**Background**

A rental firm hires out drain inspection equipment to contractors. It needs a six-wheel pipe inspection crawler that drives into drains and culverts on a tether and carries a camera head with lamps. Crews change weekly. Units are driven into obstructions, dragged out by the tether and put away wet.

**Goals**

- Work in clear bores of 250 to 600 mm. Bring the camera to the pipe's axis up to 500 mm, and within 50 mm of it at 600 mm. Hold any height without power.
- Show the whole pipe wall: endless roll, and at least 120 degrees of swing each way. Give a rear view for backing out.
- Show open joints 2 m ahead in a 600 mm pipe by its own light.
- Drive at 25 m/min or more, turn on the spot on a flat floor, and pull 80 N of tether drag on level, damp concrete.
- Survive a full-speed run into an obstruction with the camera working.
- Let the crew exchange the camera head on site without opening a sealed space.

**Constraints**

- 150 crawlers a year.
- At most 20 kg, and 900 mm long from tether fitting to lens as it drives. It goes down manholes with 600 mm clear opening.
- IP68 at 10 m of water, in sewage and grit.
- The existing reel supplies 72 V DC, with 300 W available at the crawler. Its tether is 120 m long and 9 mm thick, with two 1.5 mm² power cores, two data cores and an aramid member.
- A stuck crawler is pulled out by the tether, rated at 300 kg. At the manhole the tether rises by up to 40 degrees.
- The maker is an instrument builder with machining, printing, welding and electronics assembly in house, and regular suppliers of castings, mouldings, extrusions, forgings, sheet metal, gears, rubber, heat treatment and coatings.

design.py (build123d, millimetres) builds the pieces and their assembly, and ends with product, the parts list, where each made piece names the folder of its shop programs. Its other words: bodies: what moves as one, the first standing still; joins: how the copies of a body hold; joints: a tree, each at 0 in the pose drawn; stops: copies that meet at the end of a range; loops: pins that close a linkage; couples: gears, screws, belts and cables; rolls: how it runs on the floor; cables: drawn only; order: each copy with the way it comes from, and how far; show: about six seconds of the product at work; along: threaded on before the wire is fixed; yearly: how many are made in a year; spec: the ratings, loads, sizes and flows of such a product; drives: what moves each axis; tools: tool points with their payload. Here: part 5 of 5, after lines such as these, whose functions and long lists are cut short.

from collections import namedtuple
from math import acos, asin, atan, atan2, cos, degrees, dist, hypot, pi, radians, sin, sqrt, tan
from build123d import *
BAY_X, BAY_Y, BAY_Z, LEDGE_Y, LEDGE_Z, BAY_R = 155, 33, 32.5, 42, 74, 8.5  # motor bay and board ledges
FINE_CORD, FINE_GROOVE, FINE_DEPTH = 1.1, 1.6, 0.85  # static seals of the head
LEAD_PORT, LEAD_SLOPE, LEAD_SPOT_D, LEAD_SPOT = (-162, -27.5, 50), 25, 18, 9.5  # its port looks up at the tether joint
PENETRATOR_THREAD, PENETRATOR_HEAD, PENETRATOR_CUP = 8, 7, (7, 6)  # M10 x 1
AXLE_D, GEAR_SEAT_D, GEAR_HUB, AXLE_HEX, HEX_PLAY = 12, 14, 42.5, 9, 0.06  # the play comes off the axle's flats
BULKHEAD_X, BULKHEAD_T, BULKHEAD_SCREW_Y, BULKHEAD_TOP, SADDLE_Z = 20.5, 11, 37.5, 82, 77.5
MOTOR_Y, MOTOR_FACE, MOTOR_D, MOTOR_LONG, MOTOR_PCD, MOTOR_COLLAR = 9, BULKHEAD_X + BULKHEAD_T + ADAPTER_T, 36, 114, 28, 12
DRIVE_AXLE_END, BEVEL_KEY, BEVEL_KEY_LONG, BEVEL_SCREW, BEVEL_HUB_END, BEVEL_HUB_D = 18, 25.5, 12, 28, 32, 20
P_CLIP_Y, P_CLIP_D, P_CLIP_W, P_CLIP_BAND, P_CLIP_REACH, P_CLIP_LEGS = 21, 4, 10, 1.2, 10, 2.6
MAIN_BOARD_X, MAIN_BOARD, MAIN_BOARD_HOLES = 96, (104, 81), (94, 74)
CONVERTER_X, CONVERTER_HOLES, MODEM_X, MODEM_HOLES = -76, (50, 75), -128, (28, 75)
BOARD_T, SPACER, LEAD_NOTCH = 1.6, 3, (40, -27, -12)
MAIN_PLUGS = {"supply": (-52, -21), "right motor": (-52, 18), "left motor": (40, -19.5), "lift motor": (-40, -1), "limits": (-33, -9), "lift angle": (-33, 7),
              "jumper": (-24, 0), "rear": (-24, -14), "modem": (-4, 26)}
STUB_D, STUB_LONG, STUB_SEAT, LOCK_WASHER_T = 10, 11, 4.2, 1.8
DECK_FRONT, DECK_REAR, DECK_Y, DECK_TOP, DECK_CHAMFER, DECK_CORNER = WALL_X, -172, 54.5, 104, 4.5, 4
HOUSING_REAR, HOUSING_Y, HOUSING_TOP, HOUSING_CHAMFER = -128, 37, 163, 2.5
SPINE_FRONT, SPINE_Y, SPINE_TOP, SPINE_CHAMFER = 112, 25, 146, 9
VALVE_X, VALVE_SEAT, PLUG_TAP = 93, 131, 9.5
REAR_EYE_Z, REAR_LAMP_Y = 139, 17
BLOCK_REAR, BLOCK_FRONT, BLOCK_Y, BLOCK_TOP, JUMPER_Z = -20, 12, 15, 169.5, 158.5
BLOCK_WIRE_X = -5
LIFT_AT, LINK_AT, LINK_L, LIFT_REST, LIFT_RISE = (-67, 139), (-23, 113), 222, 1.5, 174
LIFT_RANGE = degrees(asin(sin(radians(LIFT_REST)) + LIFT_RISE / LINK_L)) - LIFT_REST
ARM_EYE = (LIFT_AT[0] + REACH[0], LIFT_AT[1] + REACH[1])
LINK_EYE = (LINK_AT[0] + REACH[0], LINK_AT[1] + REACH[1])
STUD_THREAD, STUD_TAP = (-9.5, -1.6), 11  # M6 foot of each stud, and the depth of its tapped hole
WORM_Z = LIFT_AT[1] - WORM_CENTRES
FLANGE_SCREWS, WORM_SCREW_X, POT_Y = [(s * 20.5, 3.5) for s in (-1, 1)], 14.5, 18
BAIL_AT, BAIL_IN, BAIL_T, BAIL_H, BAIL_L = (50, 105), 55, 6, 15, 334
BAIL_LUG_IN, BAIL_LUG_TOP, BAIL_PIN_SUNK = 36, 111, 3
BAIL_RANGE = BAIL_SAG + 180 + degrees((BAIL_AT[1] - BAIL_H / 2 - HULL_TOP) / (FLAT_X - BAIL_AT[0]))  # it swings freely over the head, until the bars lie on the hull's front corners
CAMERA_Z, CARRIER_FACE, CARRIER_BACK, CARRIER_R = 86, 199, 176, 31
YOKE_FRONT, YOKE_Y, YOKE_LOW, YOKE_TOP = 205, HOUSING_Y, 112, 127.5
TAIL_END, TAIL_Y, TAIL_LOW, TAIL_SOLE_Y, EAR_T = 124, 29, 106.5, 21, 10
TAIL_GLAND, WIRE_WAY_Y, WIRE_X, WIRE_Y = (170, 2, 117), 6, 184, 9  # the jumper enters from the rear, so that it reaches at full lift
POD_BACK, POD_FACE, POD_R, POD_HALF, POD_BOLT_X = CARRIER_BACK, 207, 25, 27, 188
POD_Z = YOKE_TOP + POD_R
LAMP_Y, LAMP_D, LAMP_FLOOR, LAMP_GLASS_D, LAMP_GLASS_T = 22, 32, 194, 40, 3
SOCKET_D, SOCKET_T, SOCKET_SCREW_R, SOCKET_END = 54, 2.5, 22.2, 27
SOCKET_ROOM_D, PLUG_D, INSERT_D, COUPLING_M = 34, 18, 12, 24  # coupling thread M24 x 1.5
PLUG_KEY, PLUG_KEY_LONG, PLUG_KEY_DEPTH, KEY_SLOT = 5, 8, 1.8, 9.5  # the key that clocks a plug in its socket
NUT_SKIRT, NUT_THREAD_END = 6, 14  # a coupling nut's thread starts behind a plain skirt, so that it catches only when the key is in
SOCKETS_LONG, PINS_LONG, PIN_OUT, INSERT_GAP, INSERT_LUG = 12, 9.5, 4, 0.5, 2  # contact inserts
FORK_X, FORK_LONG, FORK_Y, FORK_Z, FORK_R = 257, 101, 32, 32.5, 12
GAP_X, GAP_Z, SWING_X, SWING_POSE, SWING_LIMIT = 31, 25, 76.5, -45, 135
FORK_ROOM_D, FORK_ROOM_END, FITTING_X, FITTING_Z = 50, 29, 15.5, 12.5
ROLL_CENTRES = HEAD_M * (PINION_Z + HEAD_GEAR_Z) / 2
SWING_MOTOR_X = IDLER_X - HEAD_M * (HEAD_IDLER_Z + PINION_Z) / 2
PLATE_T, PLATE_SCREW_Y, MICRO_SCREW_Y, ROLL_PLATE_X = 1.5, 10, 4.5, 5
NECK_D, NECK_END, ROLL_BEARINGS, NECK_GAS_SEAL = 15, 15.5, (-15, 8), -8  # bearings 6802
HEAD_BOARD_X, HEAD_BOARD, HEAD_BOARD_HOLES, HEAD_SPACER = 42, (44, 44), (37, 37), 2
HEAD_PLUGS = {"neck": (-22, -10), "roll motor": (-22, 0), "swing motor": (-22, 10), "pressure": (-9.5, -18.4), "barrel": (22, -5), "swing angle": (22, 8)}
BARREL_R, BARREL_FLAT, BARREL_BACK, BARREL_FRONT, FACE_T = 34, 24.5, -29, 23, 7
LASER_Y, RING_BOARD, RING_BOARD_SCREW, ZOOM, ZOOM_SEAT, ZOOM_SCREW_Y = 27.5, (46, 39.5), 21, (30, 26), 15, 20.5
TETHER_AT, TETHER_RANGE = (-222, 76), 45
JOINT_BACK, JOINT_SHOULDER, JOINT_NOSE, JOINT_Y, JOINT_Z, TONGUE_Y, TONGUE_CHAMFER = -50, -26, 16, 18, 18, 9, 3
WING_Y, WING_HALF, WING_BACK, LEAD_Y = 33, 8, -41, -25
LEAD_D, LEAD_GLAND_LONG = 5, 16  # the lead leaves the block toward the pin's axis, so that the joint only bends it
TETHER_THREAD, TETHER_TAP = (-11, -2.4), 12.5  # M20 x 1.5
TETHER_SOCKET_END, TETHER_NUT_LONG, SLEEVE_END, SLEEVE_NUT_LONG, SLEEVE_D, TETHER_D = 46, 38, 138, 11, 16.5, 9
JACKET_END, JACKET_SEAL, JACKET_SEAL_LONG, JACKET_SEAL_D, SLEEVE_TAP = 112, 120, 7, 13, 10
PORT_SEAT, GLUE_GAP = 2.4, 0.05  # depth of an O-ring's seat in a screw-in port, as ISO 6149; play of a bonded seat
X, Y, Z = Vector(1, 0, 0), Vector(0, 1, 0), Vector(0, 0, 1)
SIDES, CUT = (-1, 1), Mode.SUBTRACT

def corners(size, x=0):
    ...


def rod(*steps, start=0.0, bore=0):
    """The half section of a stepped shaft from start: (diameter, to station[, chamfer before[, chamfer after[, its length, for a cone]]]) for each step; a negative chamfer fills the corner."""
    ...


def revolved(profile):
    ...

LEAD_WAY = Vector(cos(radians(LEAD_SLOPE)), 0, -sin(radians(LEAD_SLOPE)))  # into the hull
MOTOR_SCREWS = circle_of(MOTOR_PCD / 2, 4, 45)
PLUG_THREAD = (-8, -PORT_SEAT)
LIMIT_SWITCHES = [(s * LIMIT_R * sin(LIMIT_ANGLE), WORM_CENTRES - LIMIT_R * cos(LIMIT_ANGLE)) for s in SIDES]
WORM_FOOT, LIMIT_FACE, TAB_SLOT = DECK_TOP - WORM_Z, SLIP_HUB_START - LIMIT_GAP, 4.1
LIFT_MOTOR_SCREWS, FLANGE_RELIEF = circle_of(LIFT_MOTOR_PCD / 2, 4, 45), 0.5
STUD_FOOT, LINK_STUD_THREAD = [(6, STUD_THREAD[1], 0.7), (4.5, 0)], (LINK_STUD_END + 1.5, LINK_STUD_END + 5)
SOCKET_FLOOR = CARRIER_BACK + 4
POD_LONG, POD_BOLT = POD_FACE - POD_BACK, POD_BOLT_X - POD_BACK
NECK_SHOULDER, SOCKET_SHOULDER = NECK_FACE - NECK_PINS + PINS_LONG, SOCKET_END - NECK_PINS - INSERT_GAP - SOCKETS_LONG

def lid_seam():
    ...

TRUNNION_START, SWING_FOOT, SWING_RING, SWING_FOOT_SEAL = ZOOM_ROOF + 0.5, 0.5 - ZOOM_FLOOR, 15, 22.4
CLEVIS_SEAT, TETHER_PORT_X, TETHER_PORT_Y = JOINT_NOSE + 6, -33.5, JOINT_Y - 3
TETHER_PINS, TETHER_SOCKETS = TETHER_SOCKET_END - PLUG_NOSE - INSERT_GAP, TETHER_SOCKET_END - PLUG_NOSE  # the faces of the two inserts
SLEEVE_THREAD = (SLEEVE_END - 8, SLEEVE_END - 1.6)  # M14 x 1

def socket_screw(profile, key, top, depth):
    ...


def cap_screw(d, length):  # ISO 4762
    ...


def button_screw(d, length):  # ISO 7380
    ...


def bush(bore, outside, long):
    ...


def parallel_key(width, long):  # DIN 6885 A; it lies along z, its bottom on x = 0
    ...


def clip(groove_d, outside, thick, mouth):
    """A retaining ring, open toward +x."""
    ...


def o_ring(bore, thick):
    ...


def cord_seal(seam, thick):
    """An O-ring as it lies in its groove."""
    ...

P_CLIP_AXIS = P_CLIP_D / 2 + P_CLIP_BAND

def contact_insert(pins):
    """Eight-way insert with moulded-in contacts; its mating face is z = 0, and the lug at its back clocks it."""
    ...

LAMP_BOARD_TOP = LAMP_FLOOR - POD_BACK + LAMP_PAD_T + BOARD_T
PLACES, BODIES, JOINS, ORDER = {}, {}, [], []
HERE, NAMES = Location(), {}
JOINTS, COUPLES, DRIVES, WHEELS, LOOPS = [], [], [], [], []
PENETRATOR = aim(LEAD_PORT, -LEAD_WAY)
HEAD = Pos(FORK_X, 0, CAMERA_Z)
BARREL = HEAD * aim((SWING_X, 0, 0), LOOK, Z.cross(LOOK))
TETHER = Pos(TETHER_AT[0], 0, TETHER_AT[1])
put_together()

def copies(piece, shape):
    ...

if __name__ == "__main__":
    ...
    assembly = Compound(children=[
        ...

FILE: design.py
        *copies("Cap screw M2.5x12", cap_screw(2.5, 12)),  # Cap screw M2.5x12
        *copies("Pin insert", contact_insert(pins=True)),  # Pin insert
        *copies("O-ring 14x1.5", o_ring(14, 1.5)),  # O-ring 14x1.5
        *copies("Key 3x3x8", parallel_key(3, PLUG_KEY_LONG)),  # Key 3x3x8
        *copies("Slip ring", revolved([*rod((8.45, 14, 0.3))[:-1], (2.55, 14), (2.55, 12), (3.5, 12), (3.5, 2), (0, 2)])),  # Slip ring
        *copies("Slip ring rotor", revolved(rod((6.9, 11.95), (5, 17), start=2.05))),  # Slip ring rotor
        *copies("Circlip 15", clip(14.3, 19, 1, 2)),  # Circlip 15
        *copies("O-ring 53x1.1", o_ring(53, 1.1)),  # O-ring 53x1.1
        *copies("Fork cover seal", cord_seal(lid_seam(), FINE_CORD)),  # Fork cover seal
        *copies("Cap screw M5x20", cap_screw(5, 20)),  # Cap screw M5x20
        *copies("Screw plug", socket_screw(rod((8, 0, 0.6), (12, 3, 0, 0.4), start=-8), 4, 3, 4)),  # Screw plug
        *copies("O-ring 17.5x2", o_ring(17.5, 2)),  # O-ring 17.5x2
        *copies("Jacket seal", bush(TETHER_D, JACKET_SEAL_D, JACKET_SEAL_LONG)),  # Jacket seal
        *copies("E-clip 8", clip(8, 16, 1, 6.5)),  # E-clip 8
        *copies("Button screw M3x12", button_screw(3, 12)),  # Button screw M3x12
        *copies("Button screw M3x10", button_screw(3, 10)),  # Button screw M3x10
        *copies("Cap screw M3x18", cap_screw(3, 18)),  # Cap screw M3x18
        *copies("Button screw M4x6", button_screw(4, 6)),  # Button screw M4x6
        *copies("Wedge-lock washer", bush(4.4, 7.6, LOCK_WASHER_T)),  # Wedge-lock washer
        *copies("Button screw M4x12", button_screw(4, 12)),  # Button screw M4x12
        *copies("Cap screw M4x20", cap_screw(4, 20)),  # Cap screw M4x20
    ])

# ================================================================ the product
ALUMINIUM, STAINLESS, SHEET, GEAR_STEEL = "aluminium 6061-T6", "stainless steel 303", "stainless steel 304", "case-hardening steel 16MnCr5"
SHAFT_STEEL, WORM_STEEL, BRASS, RUBBER, SHEET_ALUMINIUM = "stainless steel 420", "alloy steel 42CrMo4", "brass C360", "rubber NBR", "aluminium 5052-H32"
RED, BLACK, SILVER, BRIGHT = "#c20f3c anodised aluminium", "#1c1c1f anodised aluminium", "aluminium", "stainless steel"
MADE = [
    (ALUMINIUM, RED, ["Hull", "Side cover", "Carrier", "Lamp pod", "Back plate", "Fork", "Fork cover", "Barrel", "Face ring", "Tether clevis", "Tether block"]),
    (ALUMINIUM, BLACK, ["Deck", "Lift housing", "Rear cover", "Gland block", "Bearing cap"]),
    (ALUMINIUM, SILVER, ["Left arm", "Right arm", "Motor bulkhead", "Motor adapter", "Worm block", "Motor flange", "Roll bridge"]),
    (SHEET_ALUMINIUM, SILVER, ["Heat plate", "Gear cover"]),
    (SHAFT_STEEL, BRIGHT, ["Axle", "Drive axle", "Lift shaft", "Neck"]),
    (STAINLESS, BRIGHT, ["Idler pin", "Hub", "Wheel disc", "Rim ring", "Wheel stub", "Slip hub", "Port plug", "Link stud", "Arm stud", "Shaft washer",
                         "Pivot washer", "Spring sleeve", "Spring pin", "Bail pin", "Bezel", "Camera socket", "Collar", "Roll housing", "Trunnion", "Swing gear",
                         "Tether pin", "Tether socket", "Tether nut", "Tether sleeve", "Anchor cone", "Sleeve nut"]),
    (SHEET, BRIGHT, ["Lower link", "Bail bar", "Bail bow", "Motor plate"]),
    (GEAR_STEEL, "steel", ["Axle gear", "Idler gear"]),
    (WORM_STEEL, "steel", ["Worm"]),
    (BRASS, "brass", ["Roll gear", "Swing idler", "Head pinion"]),
    (RUBBER, "black rubber", ["Tyre"]),
    ("FR4", "green plastic", ["Main board", "Head board", "Lamp board", "Ring board"]),
]
PIECES = {name: {"folder": name.lower().replace(" ", "_"), "material": material, "finish": finish} for material, finish, names in MADE for name in names}


def thread(male, d, pitch, z0, z1, at=(0, 0)):
    return {"male": male, "d": d, "pitch": pitch, "from": [*at, z0], "to": [*at, z1]}


def side_thread(d, pitch, start, way, depth):
    return {"male": False, "d": d, "pitch": pitch, "from": list(start), "to": list(Vector(start) + way * depth)}


def bought(what, finish=BRIGHT, material=None, grams=None, **more):
    return {"bought": what, "finish": finish, **({"material": material} if material else {}), **({"grams": grams} if grams else {}), **more}

# Threads between two made pieces.
for name, planned in {
    "Port plug": [thread(True, 12, 1.5, *PLUG_THREAD[::-1])],
    "Link stud": [thread(True, 6, 1, *STUD_THREAD[::-1]), thread(True, 6, 1, *LINK_STUD_THREAD)],
    "Arm stud": [thread(True, 6, 1, *STUD_THREAD[::-1])],
    "Bail pin": [thread(True, 6, 1, *STUD_THREAD[::-1])],
    "Camera socket": [thread(True, COUPLING_M, 1.5, SOCKET_END - 13, SOCKET_END)],
    "Collar": [thread(False, COUPLING_M, 1.5, NUT_SKIRT, NUT_THREAD_END)],
    "Tether socket": [thread(True, COUPLING_M, 1.5, TETHER_SOCKET_END - 13, TETHER_SOCKET_END), thread(True, 20, 1.5, *TETHER_THREAD[::-1])],
    "Tether nut": [thread(False, COUPLING_M, 1.5, NUT_SKIRT, NUT_THREAD_END)],
    "Tether sleeve": [thread(False, 14, 1, SLEEVE_END, SLEEVE_END - SLEEVE_TAP)],
    "Sleeve nut": [thread(True, 14, 1, *SLEEVE_THREAD[::-1])],
    "Tether block": [side_thread(20, 1.5, (JOINT_BACK + PORT_SEAT, 0, 0), X, TETHER_TAP - PORT_SEAT)],
    "Deck": [side_thread(6, 1, (BAIL_AT[0], s * (DECK_Y - BAIL_PIN_SUNK), BAIL_AT[1]), -s * Y, STUD_TAP) for s in SIDES],
    "Lift housing": [side_thread(12, 1.5, (VALVE_X, 0, SPINE_TOP - PORT_SEAT), -Z, PLUG_TAP - PORT_SEAT)] + [side_thread(6, 1, (LINK_AT[0], s * HOUSING_Y, LINK_AT[1]), -s * Y, STUD_TAP) for s in SIDES],
    "Lamp pod": [side_thread(12, 1.5, (0, POD_R - PORT_SEAT, POD_BOLT), -Y, PLUG_TAP - PORT_SEAT)],
    "Carrier": [side_thread(6, 1, (x, s * y, z), -s * Y, deep) for (x, z), y, deep in ((ARM_EYE, TAIL_Y, EAR_T), (LINK_EYE, YOKE_Y, STUD_TAP)) for s in SIDES],
}.items():
    PIECES[name]["threads"] = planned

# Standard parts go by their names. All screws are A4 stainless; they and the studs are set with medium thread locker.
for name in PLACES:
    kind, _, size = name.rpartition(" ")
    standard = {"Cap screw": "ISO4762", "Button screw": "ISO7380", "Countersunk screw": "ISO10642", "Set screw": "ISO4026", "Dowel": "ISO2338",
                "Washer": "ISO7089", "Lock nut": "ISO10511", "Thin nut": "ISO4035", "E-clip": "DIN6799"}.get(kind)
    if standard:
        PIECES[name] = bought(f"{standard} {size}", material="stainless steel 316")
    elif kind == "O-ring":
        PIECES[name] = bought(f"ORING {size}", "black rubber", "rubber NBR")
    elif kind == "Key":
        wet = name in ("Key 4x4x7", "Key 3x3x8")
        PIECES[name] = bought(f"parallel key DIN 6885 {'B' if name == 'Key 4x4x7' else 'A'} {size}", BRIGHT if wet else "steel", "stainless steel 316" if wet else "steel C45")
    elif size == "potting":
        PIECES[name] = bought("two-part epoxy potting resin for cable ends, poured", "black plastic", "epoxy")
    elif kind == "Spacer":
        PIECES[name] = bought(f"aluminium spacer {size}", SILVER, ALUMINIUM)
    elif name.startswith("Bearing 71902"):
        PIECES[name] = bought("angular contact ball bearing 71902, 15 x 28 x 7", "steel", "bearing steel 100Cr6", 5 if "inner" in name else 10)
    elif name.startswith("Bearing 3903"):
        PIECES[name] = bought("double-row angular contact ball bearing 3903, 17 x 30 x 10", "steel", "bearing steel 100Cr6", 8 if "inner" in name else 17)
    elif size == "ring" and name.startswith("Bearing"):
        PIECES[name] = bought(f"BEARING {name.split()[1]}", "steel")

DRIVE_MOTOR = "planetary gear motor 36 mm, 24 V 90 W, 27:1, 150 rpm, 4.6 N m, keyed shaft, Hall encoder"
LIFT_MOTOR = "planetary gear motor 28 mm, 24 V 12 W, 139:1, 38 rpm, 1.3 N m, Hall encoder"
HEAD_MOTOR = "micro metal gear motor 12 x 10 x 21, 12 V 1 W, 20 rpm, 0.2 N m, 0.3 N m peak"
GAS_SPRING = "gas spring with eyes 6/15, stroke 60, length 207, 40 N"  # the pair balances the lift within 2 N m; fully out they are its upper stop, and two buffers on the deck are the lower
PIECES |= {
    "Countersunk screw M1.6x3": bought("countersunk screw ISO 7046 M1.6x3", material="stainless steel 316", threads=[thread(True, 1.6, 0.35, -0.7, -3)]),
    "Drive motor": bought(DRIVE_MOTOR, "black paint", "steel", 590, threads=[thread(False, 3, 0.5, 0, -6, p) for p in MOTOR_SCREWS]),
    "Drive motor shaft": bought(DRIVE_MOTOR, "steel", "steel C45", 9),
    "Lift motor": bought(LIFT_MOTOR, "steel", "steel", 215, threads=[thread(False, 3, 0.5, 0, -6, p) for p in LIFT_MOTOR_SCREWS]),
    "Lift motor shaft": bought(LIFT_MOTOR, "steel", "steel C45", 5),
    "Head motor": bought(HEAD_MOTOR, "steel", "steel", 10, threads=[thread(False, 1.6, 0.35, 0, -2.2, (s * MICRO_SCREW_Y, 0)) for s in SIDES]),
    "Head motor shaft": bought(HEAD_MOTOR, "steel", "steel C45", 0.5),
    "Bevel wheel": bought("stock bevel gear, module 1.5, 24 teeth, case-hardened, bore 12 with keyway and M4 set screw hole", "blackened steel", GEAR_STEEL,
                          threads=[side_thread(4, 0.7, (0, BEVEL_HUB_D / 2, BEVEL_SCREW - MOTOR_Y), -Y, (BEVEL_HUB_D - AXLE_D) / 2)]),
    "Distance ring": bought("ground steel spacer ring 12 x 15 x 4", "steel", "steel C45"),
    "Bevel pinion": bought("stock bevel gear, module 1.5, 16 teeth, case-hardened, hub ground to 17, bore 8 with keyway", "blackened steel", GEAR_STEEL),
    "Worm wheel": bought("stock worm wheel, throated, module 1.25, 28 teeth, for a single-start worm of 25, bored to 23.5", "bronze", "phosphor bronze"),
    "Lift tolerance ring": bought("tolerance ring 22 x 14, slips at 22 N m", material="stainless spring steel 301", grams=2.5),
    "Roll tolerance ring": bought("tolerance ring 15 x 5, slips at 0.85 N m", material="stainless spring steel 301", grams=0.4),
    "Swing tolerance ring": bought("tolerance ring for a bore of 8, 5 wide, slips at 0.8 N m", material="stainless spring steel 301", grams=0.2, flexible=True),
    "Axle seal": bought("pressure shaft seal 12 x 22 x 4, 5 bar", "black rubber", "rubber NBR"),
    "Outer axle seal": bought("pressure shaft seal with dust lip 12 x 19 x 3, 5 bar", "black rubber", "rubber NBR"),
    "Lift shaft seal": bought("pressure shaft seal 15 x 21 x 3, 5 bar", "black rubber", "rubber NBR"),
    "Neck seal": bought("pressure shaft seal with dust lip 18 x 24 x 4, 5 bar", "black rubber", "rubber NBR"),
    "Neck gas seal": bought("pressure shaft seal 15 x 24 x 4, 5 bar", "black rubber", "rubber NBR"),
    "Jacket seal": bought("sealing insert of a cable gland, 9 x 13 x 8, drawn squeezed", "black rubber", "rubber NBR"),
    "Sealing washer": bought("bonded seal M3, 3.1 x 7 x 1", material="stainless steel 316"),
    "Wedge-lock washer": bought("wedge-lock washer pair M4, 4.4 x 7.6 x 1.8", material="stainless steel 316"),
    "Buffer": bought("self-adhesive rubber buffer 10 x 2.2", "black rubber", "rubber NBR"),
    "Gap pad": bought("insulating thermal gap pad 16 x 14 x 1.2, 6 W/m K", "grey rubber", "silicone"),
    "Lamp pad": bought("insulating thermal pad for a 32 mm lamp board, 0.3 thick, 3 W/m K", "grey rubber", "silicone"),
    "Side cover seal": bought("O-ring, cord 1.5, 850 round", "black rubber", "rubber NBR"),
    "Deck seal": bought("O-ring, cord 1.5, 790 round", "black rubber", "rubber NBR"),
    "Lift housing seal": bought("O-ring, cord 1.5, 585 round", "black rubber", "rubber NBR"),
    "Rear cover seal": bought("O-ring, cord 1.5, 150 round", "black rubber", "rubber NBR"),
    "Face seal": bought("O-ring, cord 1.1, 195 round", "black rubber", "rubber NBR"),
    "Fork cover seal": bought("O-ring, cord 1.1, 270 round", "black rubber", "rubber NBR"),
    "Wire grommet": bought("push-in rubber grommet with a flared mouth, for a 10 mm hole, bore 5.5", "black rubber", "rubber NBR"),
    "Bush 8x10x5": bought("sintered bronze bush 8 x 10 x 5", "bronze", "sintered bronze"),
    "Bush 10x15x4": bought("sintered bronze bush 10 x 15 x 4", "bronze", "sintered bronze"),
    "Thrust washer": bought("stainless thrust washer 18 x 28 x 1.5, faced with PTFE", material="stainless steel 316"),
    "P-clip": bought("nylon P-clip 4 mm, 10 wide, M4, black", "black plastic", "PA6", 0.55, flexible=True),
    "Type plate": bought("self-adhesive aluminium type plate 72 x 17 x 0.5", SILVER, SHEET_ALUMINIUM),
    "Circlip 15": bought("external circlip DIN 471 15 x 1", material="stainless spring steel 301", flexible=True),
    "Shoulder screw": bought("shoulder screw 4 x 5, M3", material=STAINLESS, threads=[thread(True, 3, 0.5, 0, -4)]),
    "Gas spring tube": bought(GAS_SPRING, "black paint", "mild steel S235", 62),
    "Gas spring rod": bought(GAS_SPRING, "black paint", "steel C45", 28),
    "Gland M16": bought("low screw gland M16 x 1.5 with O-ring, cable 7 to 9.5 mm, IP68", "nickel", "brass C360", threads=[thread(True, 16, 1.5, 0, -6)]),
    "Gland M12": bought("low screw gland M12 x 1.5 with O-ring, cable 4 to 6.5 mm, IP68", "nickel", "brass C360", threads=[thread(True, 12, 1.5, 0, -6)]),
    "Penetrator": bought("cable penetrator M10 x 1 with O-ring and potting cup, cable 5 mm, 10 bar", material="stainless steel 316", threads=[thread(True, 10, 1, 0, -PENETRATOR_THREAD)]),
    "Valve core": bought("screw-in gas valve cartridge M5 with its own seat and a bonded seal; the filler screws into the port over it", "brass", "brass C360", threads=[thread(True, 5, 0.8, 0, -6)]),
    "Fill valve": bought("gas fill valve M8 x 1 with bonded seal and cap", material=STAINLESS, threads=[thread(True, 8, 1, 0, -7)]),
    "Pressure indicator": bought("pressure sensor with indicator M8 x 1 and bonded seal, 0 to 2 bar, 3.3 V", material=STAINLESS, threads=[thread(True, 8, 1, 0, -7)]),
    "Screw plug": bought("screw plug DIN 908 M8 x 1 with captive NBR seal", material="stainless steel 316", threads=[thread(True, 8, 1, 0, -8)]),
    "Desiccant": bought("silica gel cartridge 25 g, self-adhesive", "white plastic", "PC", 32),
    "Converter": bought("DC-DC converter 36 to 75 V in, 24 V 400 W out, at least 90% efficient, fused input, base-plate cooled", SILVER, ALUMINIUM, 150),
    "Line modem": bought("line modem with two-channel video encoder, 12 V 4 W", "green plastic", "FR4", 35),
    "Lamp driver": bought("constant-current LED driver 22.1 x 12.6 x 8.5 with PWM and analog dimming inputs, 24 V in, 1.2 A out", "black plastic", "PBT-GF30", 5),
    "Limit sensor": bought("Hall proximity sensor M3, 5 V", material=STAINLESS, grams=0.5, threads=[thread(True, 3, 0.5, 9, 0)]),
    "Magnet": bought("MAGNET 3x2", "nickel"),
    "Lift potentiometer": bought("hollow-shaft potentiometer 22 mm with spring clip, 10 k", "black plastic", "PBT-GF30", 6),
    "Lift potentiometer rotor": bought("hollow-shaft potentiometer 22 mm with spring clip, 10 k", "white plastic", "PBT-GF30", 1),
    "Swing potentiometer": bought("hollow-shaft potentiometer 11.6 mm with spring clip, 10 k", "black plastic", "PBT-GF30", 1.5),
    "Swing potentiometer rotor": bought("hollow-shaft potentiometer 11.6 mm with spring clip, 10 k", "white plastic", "PBT-GF30", 0.3),
    "Socket insert": bought("sealed connector insert 12 mm with a key lug, 8 moulded-in sockets with solder cups, 7 A, IP68 unmated", "black plastic", "PBT-GF30", 3),
    "Pin insert": bought("sealed connector insert 12 mm with a key lug, 8 moulded-in pins with solder cups, 7 A, IP68 unmated", "black plastic", "PBT-GF30", 3),
    "Slip ring": bought("capsule slip ring 8.5 mm, 12 ways, 1 A", "black plastic", "PBT-GF30", 3),
    "Slip ring rotor": bought("capsule slip ring 8.5 mm, 12 ways, 1 A", "black plastic", "PBT-GF30", 1),
    "Rear camera": bought("sealed camera module 16 mm, 1280 x 720, 12 V 1 W", "black plastic", ALUMINIUM, 11),
    "Rear lamp": bought("sealed LED spot 12 mm, 12 V 3 W", "clear", ALUMINIUM, 3),
    "Reflector": bought("triple LED reflector 32 mm", "chrome", "PC", 6),
    "Lamp glass": bought("toughened glass disc 40 x 3", "clear", "glass"),
    "Zoom module": bought("10x zoom camera block, 1920 x 1080 over one pair, 12 V 3 W", "black plastic", "PC", 70),
    "Lens window": bought("sapphire window 34 x 2", "clear", "glass", 7),
    "LED lens": bought("glass dome lens 6 mm", "clear", "glass"),
    "Laser": bought("sealed laser module 4 x 10, 650 nm 1 mW, 3 V", "brass", "brass C360", 0.8),
}


def run(body, d, points, frame=HERE):
    """Points and directions of a cable along straight legs, with a bend of three diameters and more at each corner."""
    points = [(frame * Pos(p)).position for p in points]
    legs = [b - a for a, b in zip(points, points[1:])]
    stations = [(points[0], legs[0])]
    for corner, before, after in zip(points[1:], legs, legs[1:]):
        reach = 3.1 * d * tan(radians(before.get_angle(after)) / 2)
        stations += [(corner - before.normalized() * reach, before), (corner + after.normalized() * reach, after)]
    return [[body, list(p), list(way.normalized())] for p, way in [*stations, (points[-1], legs[-1])]]


def cable(d, cores, colour, body, points, frame=HERE):
    return {"d": d, "cores": cores, "finish": f"{colour} plastic", "through": run(body, d, points, frame)}


def main_plug(name, up=6.4, dx=0):
    x, y = MAIN_PLUGS[name]
    return MAIN_BOARD_X + x + dx, y, LEDGE_Z + SPACER + BOARD_T + up


def over(name, z):
    return *main_plug(name)[:2], z


def head_plug(name, dx=0, dy=0):
    x, y = HEAD_PLUGS[name]
    return HEAD_BOARD_X + x + dx, y + dy, FORK_Z + HEAD_SPACER + BOARD_T + 1.5


BLUE, SPINE_RUN, LID_RUN = "#0a8ce6", 132, FORK_Z + 8  # heights at which the wires run under the spine's roof and the fork's cover
SWING_TOP = HEAD * Pos(SWING_X, 0, 0)
JUMPER_CREST, DRIVER_END = (81.5, TAIL_GLAND[1] / 2, 184.5), (SOCKET_FLOOR + 3, 11.2)
P_CLIP_Z = SADDLE_Z + P_CLIP_AXIS
CABLES = [  # the deck's leads are laced into one loom with 150 of slack, so that the deck lifts off to unplug them; it lies on the gear cover, and is drawn short
    # Leads are threaded through their glands and bores before their plugs go on.
    # At the couplings and the penetrator the cores are bared, soldered solid and potted, so that neither gas nor water creeps along them.
    # tether, its four cores through the block, and its lead past the joint to the modem
    cable(TETHER_D, 4, BLUE, "tether joint", [(JOINT_BACK - SLEEVE_END - SLEEVE_NUT_LONG - 70, 0, 0), (JOINT_BACK - JACKET_END, 0, 0)], TETHER),
    cable(4.5, 4, "grey", "tether joint", [(JOINT_BACK - JACKET_END, 0, 0), (JOINT_BACK - TETHER_SOCKETS - SOCKETS_LONG, 0, 0)], TETHER),
    *[cable(1.7 if u < 0 else 1.2, 1, "grey", "tether joint", [(JOINT_BACK - TETHER_PINS + PINS_LONG, u, v), (TETHER_PORT_X - 1.4 + u, u, v), (TETHER_PORT_X - 1.4 + u, LEAD_Y + u, v),
                                                               (JOINT_SHOULDER, LEAD_Y + u, v)], TETHER) for u, v in corners((1.7, 1.7))],
    # the lead is high-flex PUR, 2 x 0.75 mm2 and a pair; gland and penetrator stay 68 apart as the joint swings
    # it has 69.5 between them: never taut, and bent to 9 diameters at the tightest
    {"d": LEAD_D, "cores": 4, "finish": f"{BLUE} plastic", "through": run("tether joint", LEAD_D, [(JOINT_SHOULDER, LEAD_Y, 0), (JOINT_SHOULDER + LEAD_GLAND_LONG, LEAD_Y, 0)], TETHER)
     + run("frame", LEAD_D, [(0, 0, PENETRATOR_HEAD), (0, 0, -PENETRATOR_THREAD)], PENETRATOR)},
    cable(3.5, 4, "grey", "frame", [Vector(LEAD_PORT) + LEAD_WAY * PENETRATOR_THREAD, (MODEM_X - 10.5, -29.5, 39), (MODEM_X - 10.5, -29.5, LEDGE_Z + SPACER)]),
    # hull; the two leads that pass the bevel gears run through the clips and over the gear cover
    cable(3.5, 2, "red", "frame", [(MODEM_X + 15, LEAD_Y, 83), (CONVERTER_X - 28, LEAD_Y, 83)]),
    cable(4, 2, "red", "frame", [(CONVERTER_X + 28, -P_CLIP_Y, P_CLIP_Z), (-10, -P_CLIP_Y, P_CLIP_Z), main_plug("supply", 2.6, -35), main_plug("supply", 2.6)]),
    cable(2.5, 6, "grey", "frame", [(MODEM_X, 25, 88.6), (MODEM_X + 8, 25, 93), over("modem", 93), main_plug("modem")]),
    cable(4, 8, "black", "frame", [(145.5, -6.5, 56), (145.5, -19.5, 56), (149.5, -19.5, 82.5), main_plug("left motor", 3.9, -6)]),
    cable(4, 8, "black", "frame", [(-145.5, 6.5, 56), (-145.5, P_CLIP_Y, 63), (-128, P_CLIP_Y, 67), (-46.2, P_CLIP_Y, 67), (-38.2, P_CLIP_Y, P_CLIP_Z), (-10, P_CLIP_Y, P_CLIP_Z),
                                   main_plug("right motor", 3.9, -22), main_plug("right motor", 3.9)]),
    # lift housing
    cable(3, 6, "black", "frame", [(45, -1, WORM_Z), over("lift motor", WORM_Z), main_plug("lift motor")]),
    cable(2, 3, "grey", "frame", [(-52.5, POT_Y + 3, SPINE_RUN), (-44, POT_Y + 3, SPINE_RUN), (-29, 10, SPINE_RUN), over("lift angle", SPINE_RUN), main_plug("lift angle")]),
    *[cable(1.3, 3, "grey", "frame", [(LIFT_AT[0] + x, LIMIT_FACE - 9, WORM_Z + z), (LIFT_AT[0] + x, -25.2, WORM_Z + z), (-44, -24 + s, SPINE_RUN - 6 - s), (-29, -9 + s, SPINE_RUN - 2),
                                      (main_plug("limits")[0], -9 + s, SPINE_RUN - 2), (main_plug("limits")[0], -9 + s, main_plug("limits")[2])]) for s, (x, z) in zip(SIDES, LIMIT_SWITCHES)],
    cable(2.5, 2, "grey", "frame", [(-109.5, 0, REAR_EYE_Z), (-101, 0, REAR_EYE_Z), (-101, 0, 101), (MODEM_X + 12, 0, 88.6)]),
    cable(1.3, 2, "red", "frame", [(-109.5, -4, REAR_EYE_Z), (-102, -4, REAR_EYE_Z), (-90, -24.5, 129.5), (-45, -24.5, 129.5), (-30, -11.5, 127.5),
                                   (main_plug("rear")[0], -12, 127.5), (main_plug("rear")[0], -12, main_plug("rear")[2])]),
    cable(1.3, 2, "red", "frame", [(-121.5, REAR_LAMP_Y, REAR_EYE_Z), (-106, REAR_LAMP_Y, REAR_EYE_Z + 5), (-106, -REAR_LAMP_Y, REAR_EYE_Z + 5), (-121.5, -REAR_LAMP_Y, REAR_EYE_Z + 2)]),
    cable(1.6, 2, "red", "frame", [(-121.5, -REAR_LAMP_Y, REAR_EYE_Z - 2), (-110, -REAR_LAMP_Y, REAR_EYE_Z - 2), (-90, -24.5, 127.5), (-45, -24.5, 127.5), (-30, -13.5, 127.5),
                                   over("rear", 127.5), main_plug("rear")]),
    cable(3.5, 8, "grey", "frame", [main_plug("jumper"), over("jumper", SPINE_RUN), (BLOCK_WIRE_X, 0, SPINE_RUN), (BLOCK_WIRE_X, 0, JUMPER_Z), (BLOCK_FRONT, 0, JUMPER_Z)]),
    # the jumper is a wear part of high-flex PUR: it plugs on to the main board, and on to the potted tails of the camera socket
    {"d": TETHER_D, "cores": 8, "finish": f"{BLUE} plastic", "through": [
        *run("frame", TETHER_D, [(BLOCK_FRONT, 0, JUMPER_Z), (BLOCK_FRONT + 17, 0, JUMPER_Z)]), ["lift", list(JUMPER_CREST), [1, 0, 0]],
        *run("carrier", TETHER_D, [(-17, 0, 0), (0, 0, 0)], Pos(TAIL_GLAND))]},
    # carrier and lamp pod
    cable(2.5, 8, "grey", "carrier", [TAIL_GLAND, (WIRE_X - 8, 7.4, TAIL_GLAND[2] + 1), (WIRE_X + 0.6, 7.6, TAIL_GLAND[2] + 1), (WIRE_X + 0.6, 7.6, CAMERA_Z + 12),
                                      (WIRE_X + 7, 0, CAMERA_Z + 2), (CARRIER_FACE + SOCKET_SHOULDER, 0, CAMERA_Z)]),
    cable(1.3, 3, "red", "carrier", [(CARRIER_FACE + SOCKET_SHOULDER, -3, CAMERA_Z + 2), (SOCKET_FLOOR + 8.5, -3, CAMERA_Z + 2)]),
    # the left lamp board's lead has two more cores, for its thermistor
    *[cable(1.3, 3 + s, "red", "carrier", [(DRIVER_END[0], s * DRIVER_END[1], CAMERA_Z), (DRIVER_END[0], s * 10.8, CAMERA_Z + 12), (WIRE_X - 0.5, s * 10.8, POD_Z), (WIRE_X + 1, s * LAMP_Y, POD_Z),
                                       (POD_BACK + LAMP_BOARD_TOP + 1, s * LAMP_Y, POD_Z)]) for s in SIDES],
    # neck and fork
    cable(3, 6, "grey", "carrier", [(NECK_SHOULDER, 0, 0), (NECK_END - 14, 0, 0)], HEAD),
    cable(1.6, 6, "grey", "camera roll", [(NECK_END + 3, 0, 0), (24, 0, 0), (24, -13, 6), (12.5, -13, 20), (12, -12, 38), head_plug("neck")], HEAD),
    cable(1.3, 2, "black", "camera roll", [(24, -6, ROLL_CENTRES), (23, -11.5, 17), (14.5, -10, 17), (13.5, -9.5, 30), (13, -8, 38), (14.5, 0, 38), head_plug("roll motor")], HEAD),
    cable(1.3, 2, "black", "camera roll", [(SWING_MOTOR_X, -3, -11.5), (SWING_MOTOR_X, -3, -7), (17, -17, -4), (17, -14, 13), (10.5, -13, 19), (10.5, -10.5, 38.5), (11, 10, 38.5), head_plug("swing motor")], HEAD),
    cable(1, 3, "grey", "camera roll", [(FITTING_X, -25, -FITTING_Z), (FITTING_X, -17, -FITTING_Z), (14.5, -15, 20), (14.5, -15, 40.5), (20, -18.4, 40.5), head_plug("pressure", -5), head_plug("pressure")], HEAD),
    cable(1, 3, "grey", "camera roll", [(SWING_X - 7.5, 6, FORK_Z + 3), (SWING_X - 10, 8, FORK_Z + 4.5), head_plug("swing angle")], HEAD),
    # loose cores through the hollow trunnion into the barrel, where they twist with the swing
    {"d": 1.6, "cores": 8, "finish": "grey plastic", "through": run("camera roll", 1.6, [head_plug("barrel"), (SWING_X - 8, -1.5, LID_RUN), (SWING_X, 0, LID_RUN), (SWING_X, 0, FORK_Z)], HEAD)
     + run("camera swing", 1.6, [(0, 0, TRUNNION_START), (0, 0, ZOOM[1] / 2)], SWING_TOP)},
    cable(1, 3, "red", "camera swing", [(2, ZOOM[1] / 2, 2), (4, 15.3, 5), (10, 15.3, 14), (10, 15.3, BARREL_FRONT - BOARD_T)], BARREL),
    *[cable(0.8, 2, "red", "camera swing", [(s * (LASER_Y - 2), 0, 19), (s * 21.5, 0, 19), (s * 20, 0, BARREL_FRONT - BOARD_T)], BARREL) for s in SIDES],
]

product = {
    "name": "Six-wheel pipe inspection crawler",
    "yearly": 150,
    "pieces": PIECES,
    "bodies": BODIES,
    "joins": JOINS,
    "joints": JOINTS,
    "stops": [{"joint": "bail", "at": 0, "between": ["Bail bar-1", "Hull-1"]},
              {"joint": "bail", "at": BAIL_RANGE, "between": ["Bail bar-1", "Hull-1"]},
              *[{"joint": "tether joint", "at": end, "between": ["Tether block-1", "Tether clevis-1"]} for end in (0, TETHER_RANGE)]],
    "loops": LOOPS,
    "couples": COUPLES,
    "drives": DRIVES,
    "rolls": {"along": [1, 0, 0], "wheels": WHEELS},
    "tools": [{"on": "Face ring-1", "at": list((BARREL * Pos(0, 0, BARREL_FRONT + FACE_T)).position), "payload_kg": 0}],  # the lift carries only its own lamps and camera
    # Rails: the reel gives a fixed 72 V, and its stop button cuts it. Two 1.5 mm2 cores of the 120 m tether (2.8 ohm) bring it, two contacts each, and the other two the data.
    # At the plug: 72 V idle, 57 V and 5.2 A at 300 W; so always within the converter's 36 to 75 V.
    # The controller measures the 24 V rail's current, and throttles motors and lamps to hold it to 11 A: 293 W at the plug, with the converter's losses.
    # On past the modem to the fused converter; 24 V, 11 A at most on to the main board and its fuse; 12 V, 2 A for modem and rear, and 5 V, 1 A from regulators there.
    # Drive motors: one DRV8873 bridge each (10 A peak, held at 6.5), cooled by the hull through a gap pad and a heat plate; encoders on the same 8-way lead and plug.
    # Downhill they feed the 24 V rail: the controller measures it, and over 26.5 V turns all lamps up, the front ones as far as their thermistor allows, and slows the crawler.
    # Lift motor and encoder: DRV8871 (held at 0.95 A), 6-way lead. Potentiometer and both limit sensors: controller inputs, own leads.
    # Inclinometer and hull pressure sensor: on the main board. Rear camera and lamps: 12 V, 0.6 A from the main board, which dims the lamps; video to the modem.
    # Jumper: 24 V, 1 A behind a 1.5 A fuse for the lamp driver, which gives both lamp boards in series up to 1.2 A, and none once the left one's thermistor is at 50 degrees C; 12 V, 0.7 A, data and video on through socket and slip ring to the head board.
    # That 12 V has a fuse, a switch and a short-circuit-proof 1 A regulator of its own on the main board: at a short the controller cuts the head off, while modem, rear camera and drives stay up.
    # Head board: TB6612 (1.2 A) for the roll and swing motors; an accelerometer gives the roll angle, a potentiometer the swing; input for the pressure sensor;
    # one lead through the upper trunnion to the zoom module, the ring board and its lasers. A watchdog stops all bridges when the data stop.
    "cables": CABLES,
    "order": ORDER,
    "show": [{"move": {"roll": 260}, "seconds": 1.5},
             {"light": True, "seconds": 0.3},
             {"move": {"lift": LIFT_RANGE, "camera swing": -SWING_POSE}, "seconds": 1.5},
             {"move": {"camera swing": 90 - SWING_POSE}, "seconds": 0.8},
             {"move": {"camera roll": 360}, "seconds": 2, "steady": True},
             {"move": {"lift": 0, "camera swing": 0, "roll": 0}, "seconds": 1.5}],
    "spec": {"grams": 17500, "volts": 72, "watts": 300, "ip": 68,  # 16 kg with the lift, and 1.5 kg of camera
             # hull and fork are filled with nitrogen at 1 bar, against 10 m of water; the tether's aramid is rated at 300 kg
             "loads": [{"in": "Hull-1", "bar": 1}, {"in": "Fork-1", "bar": 1}, {"on": "Anchor cone-1", "newtons": 2940, "way": [-1, 0, 0]}]},
}
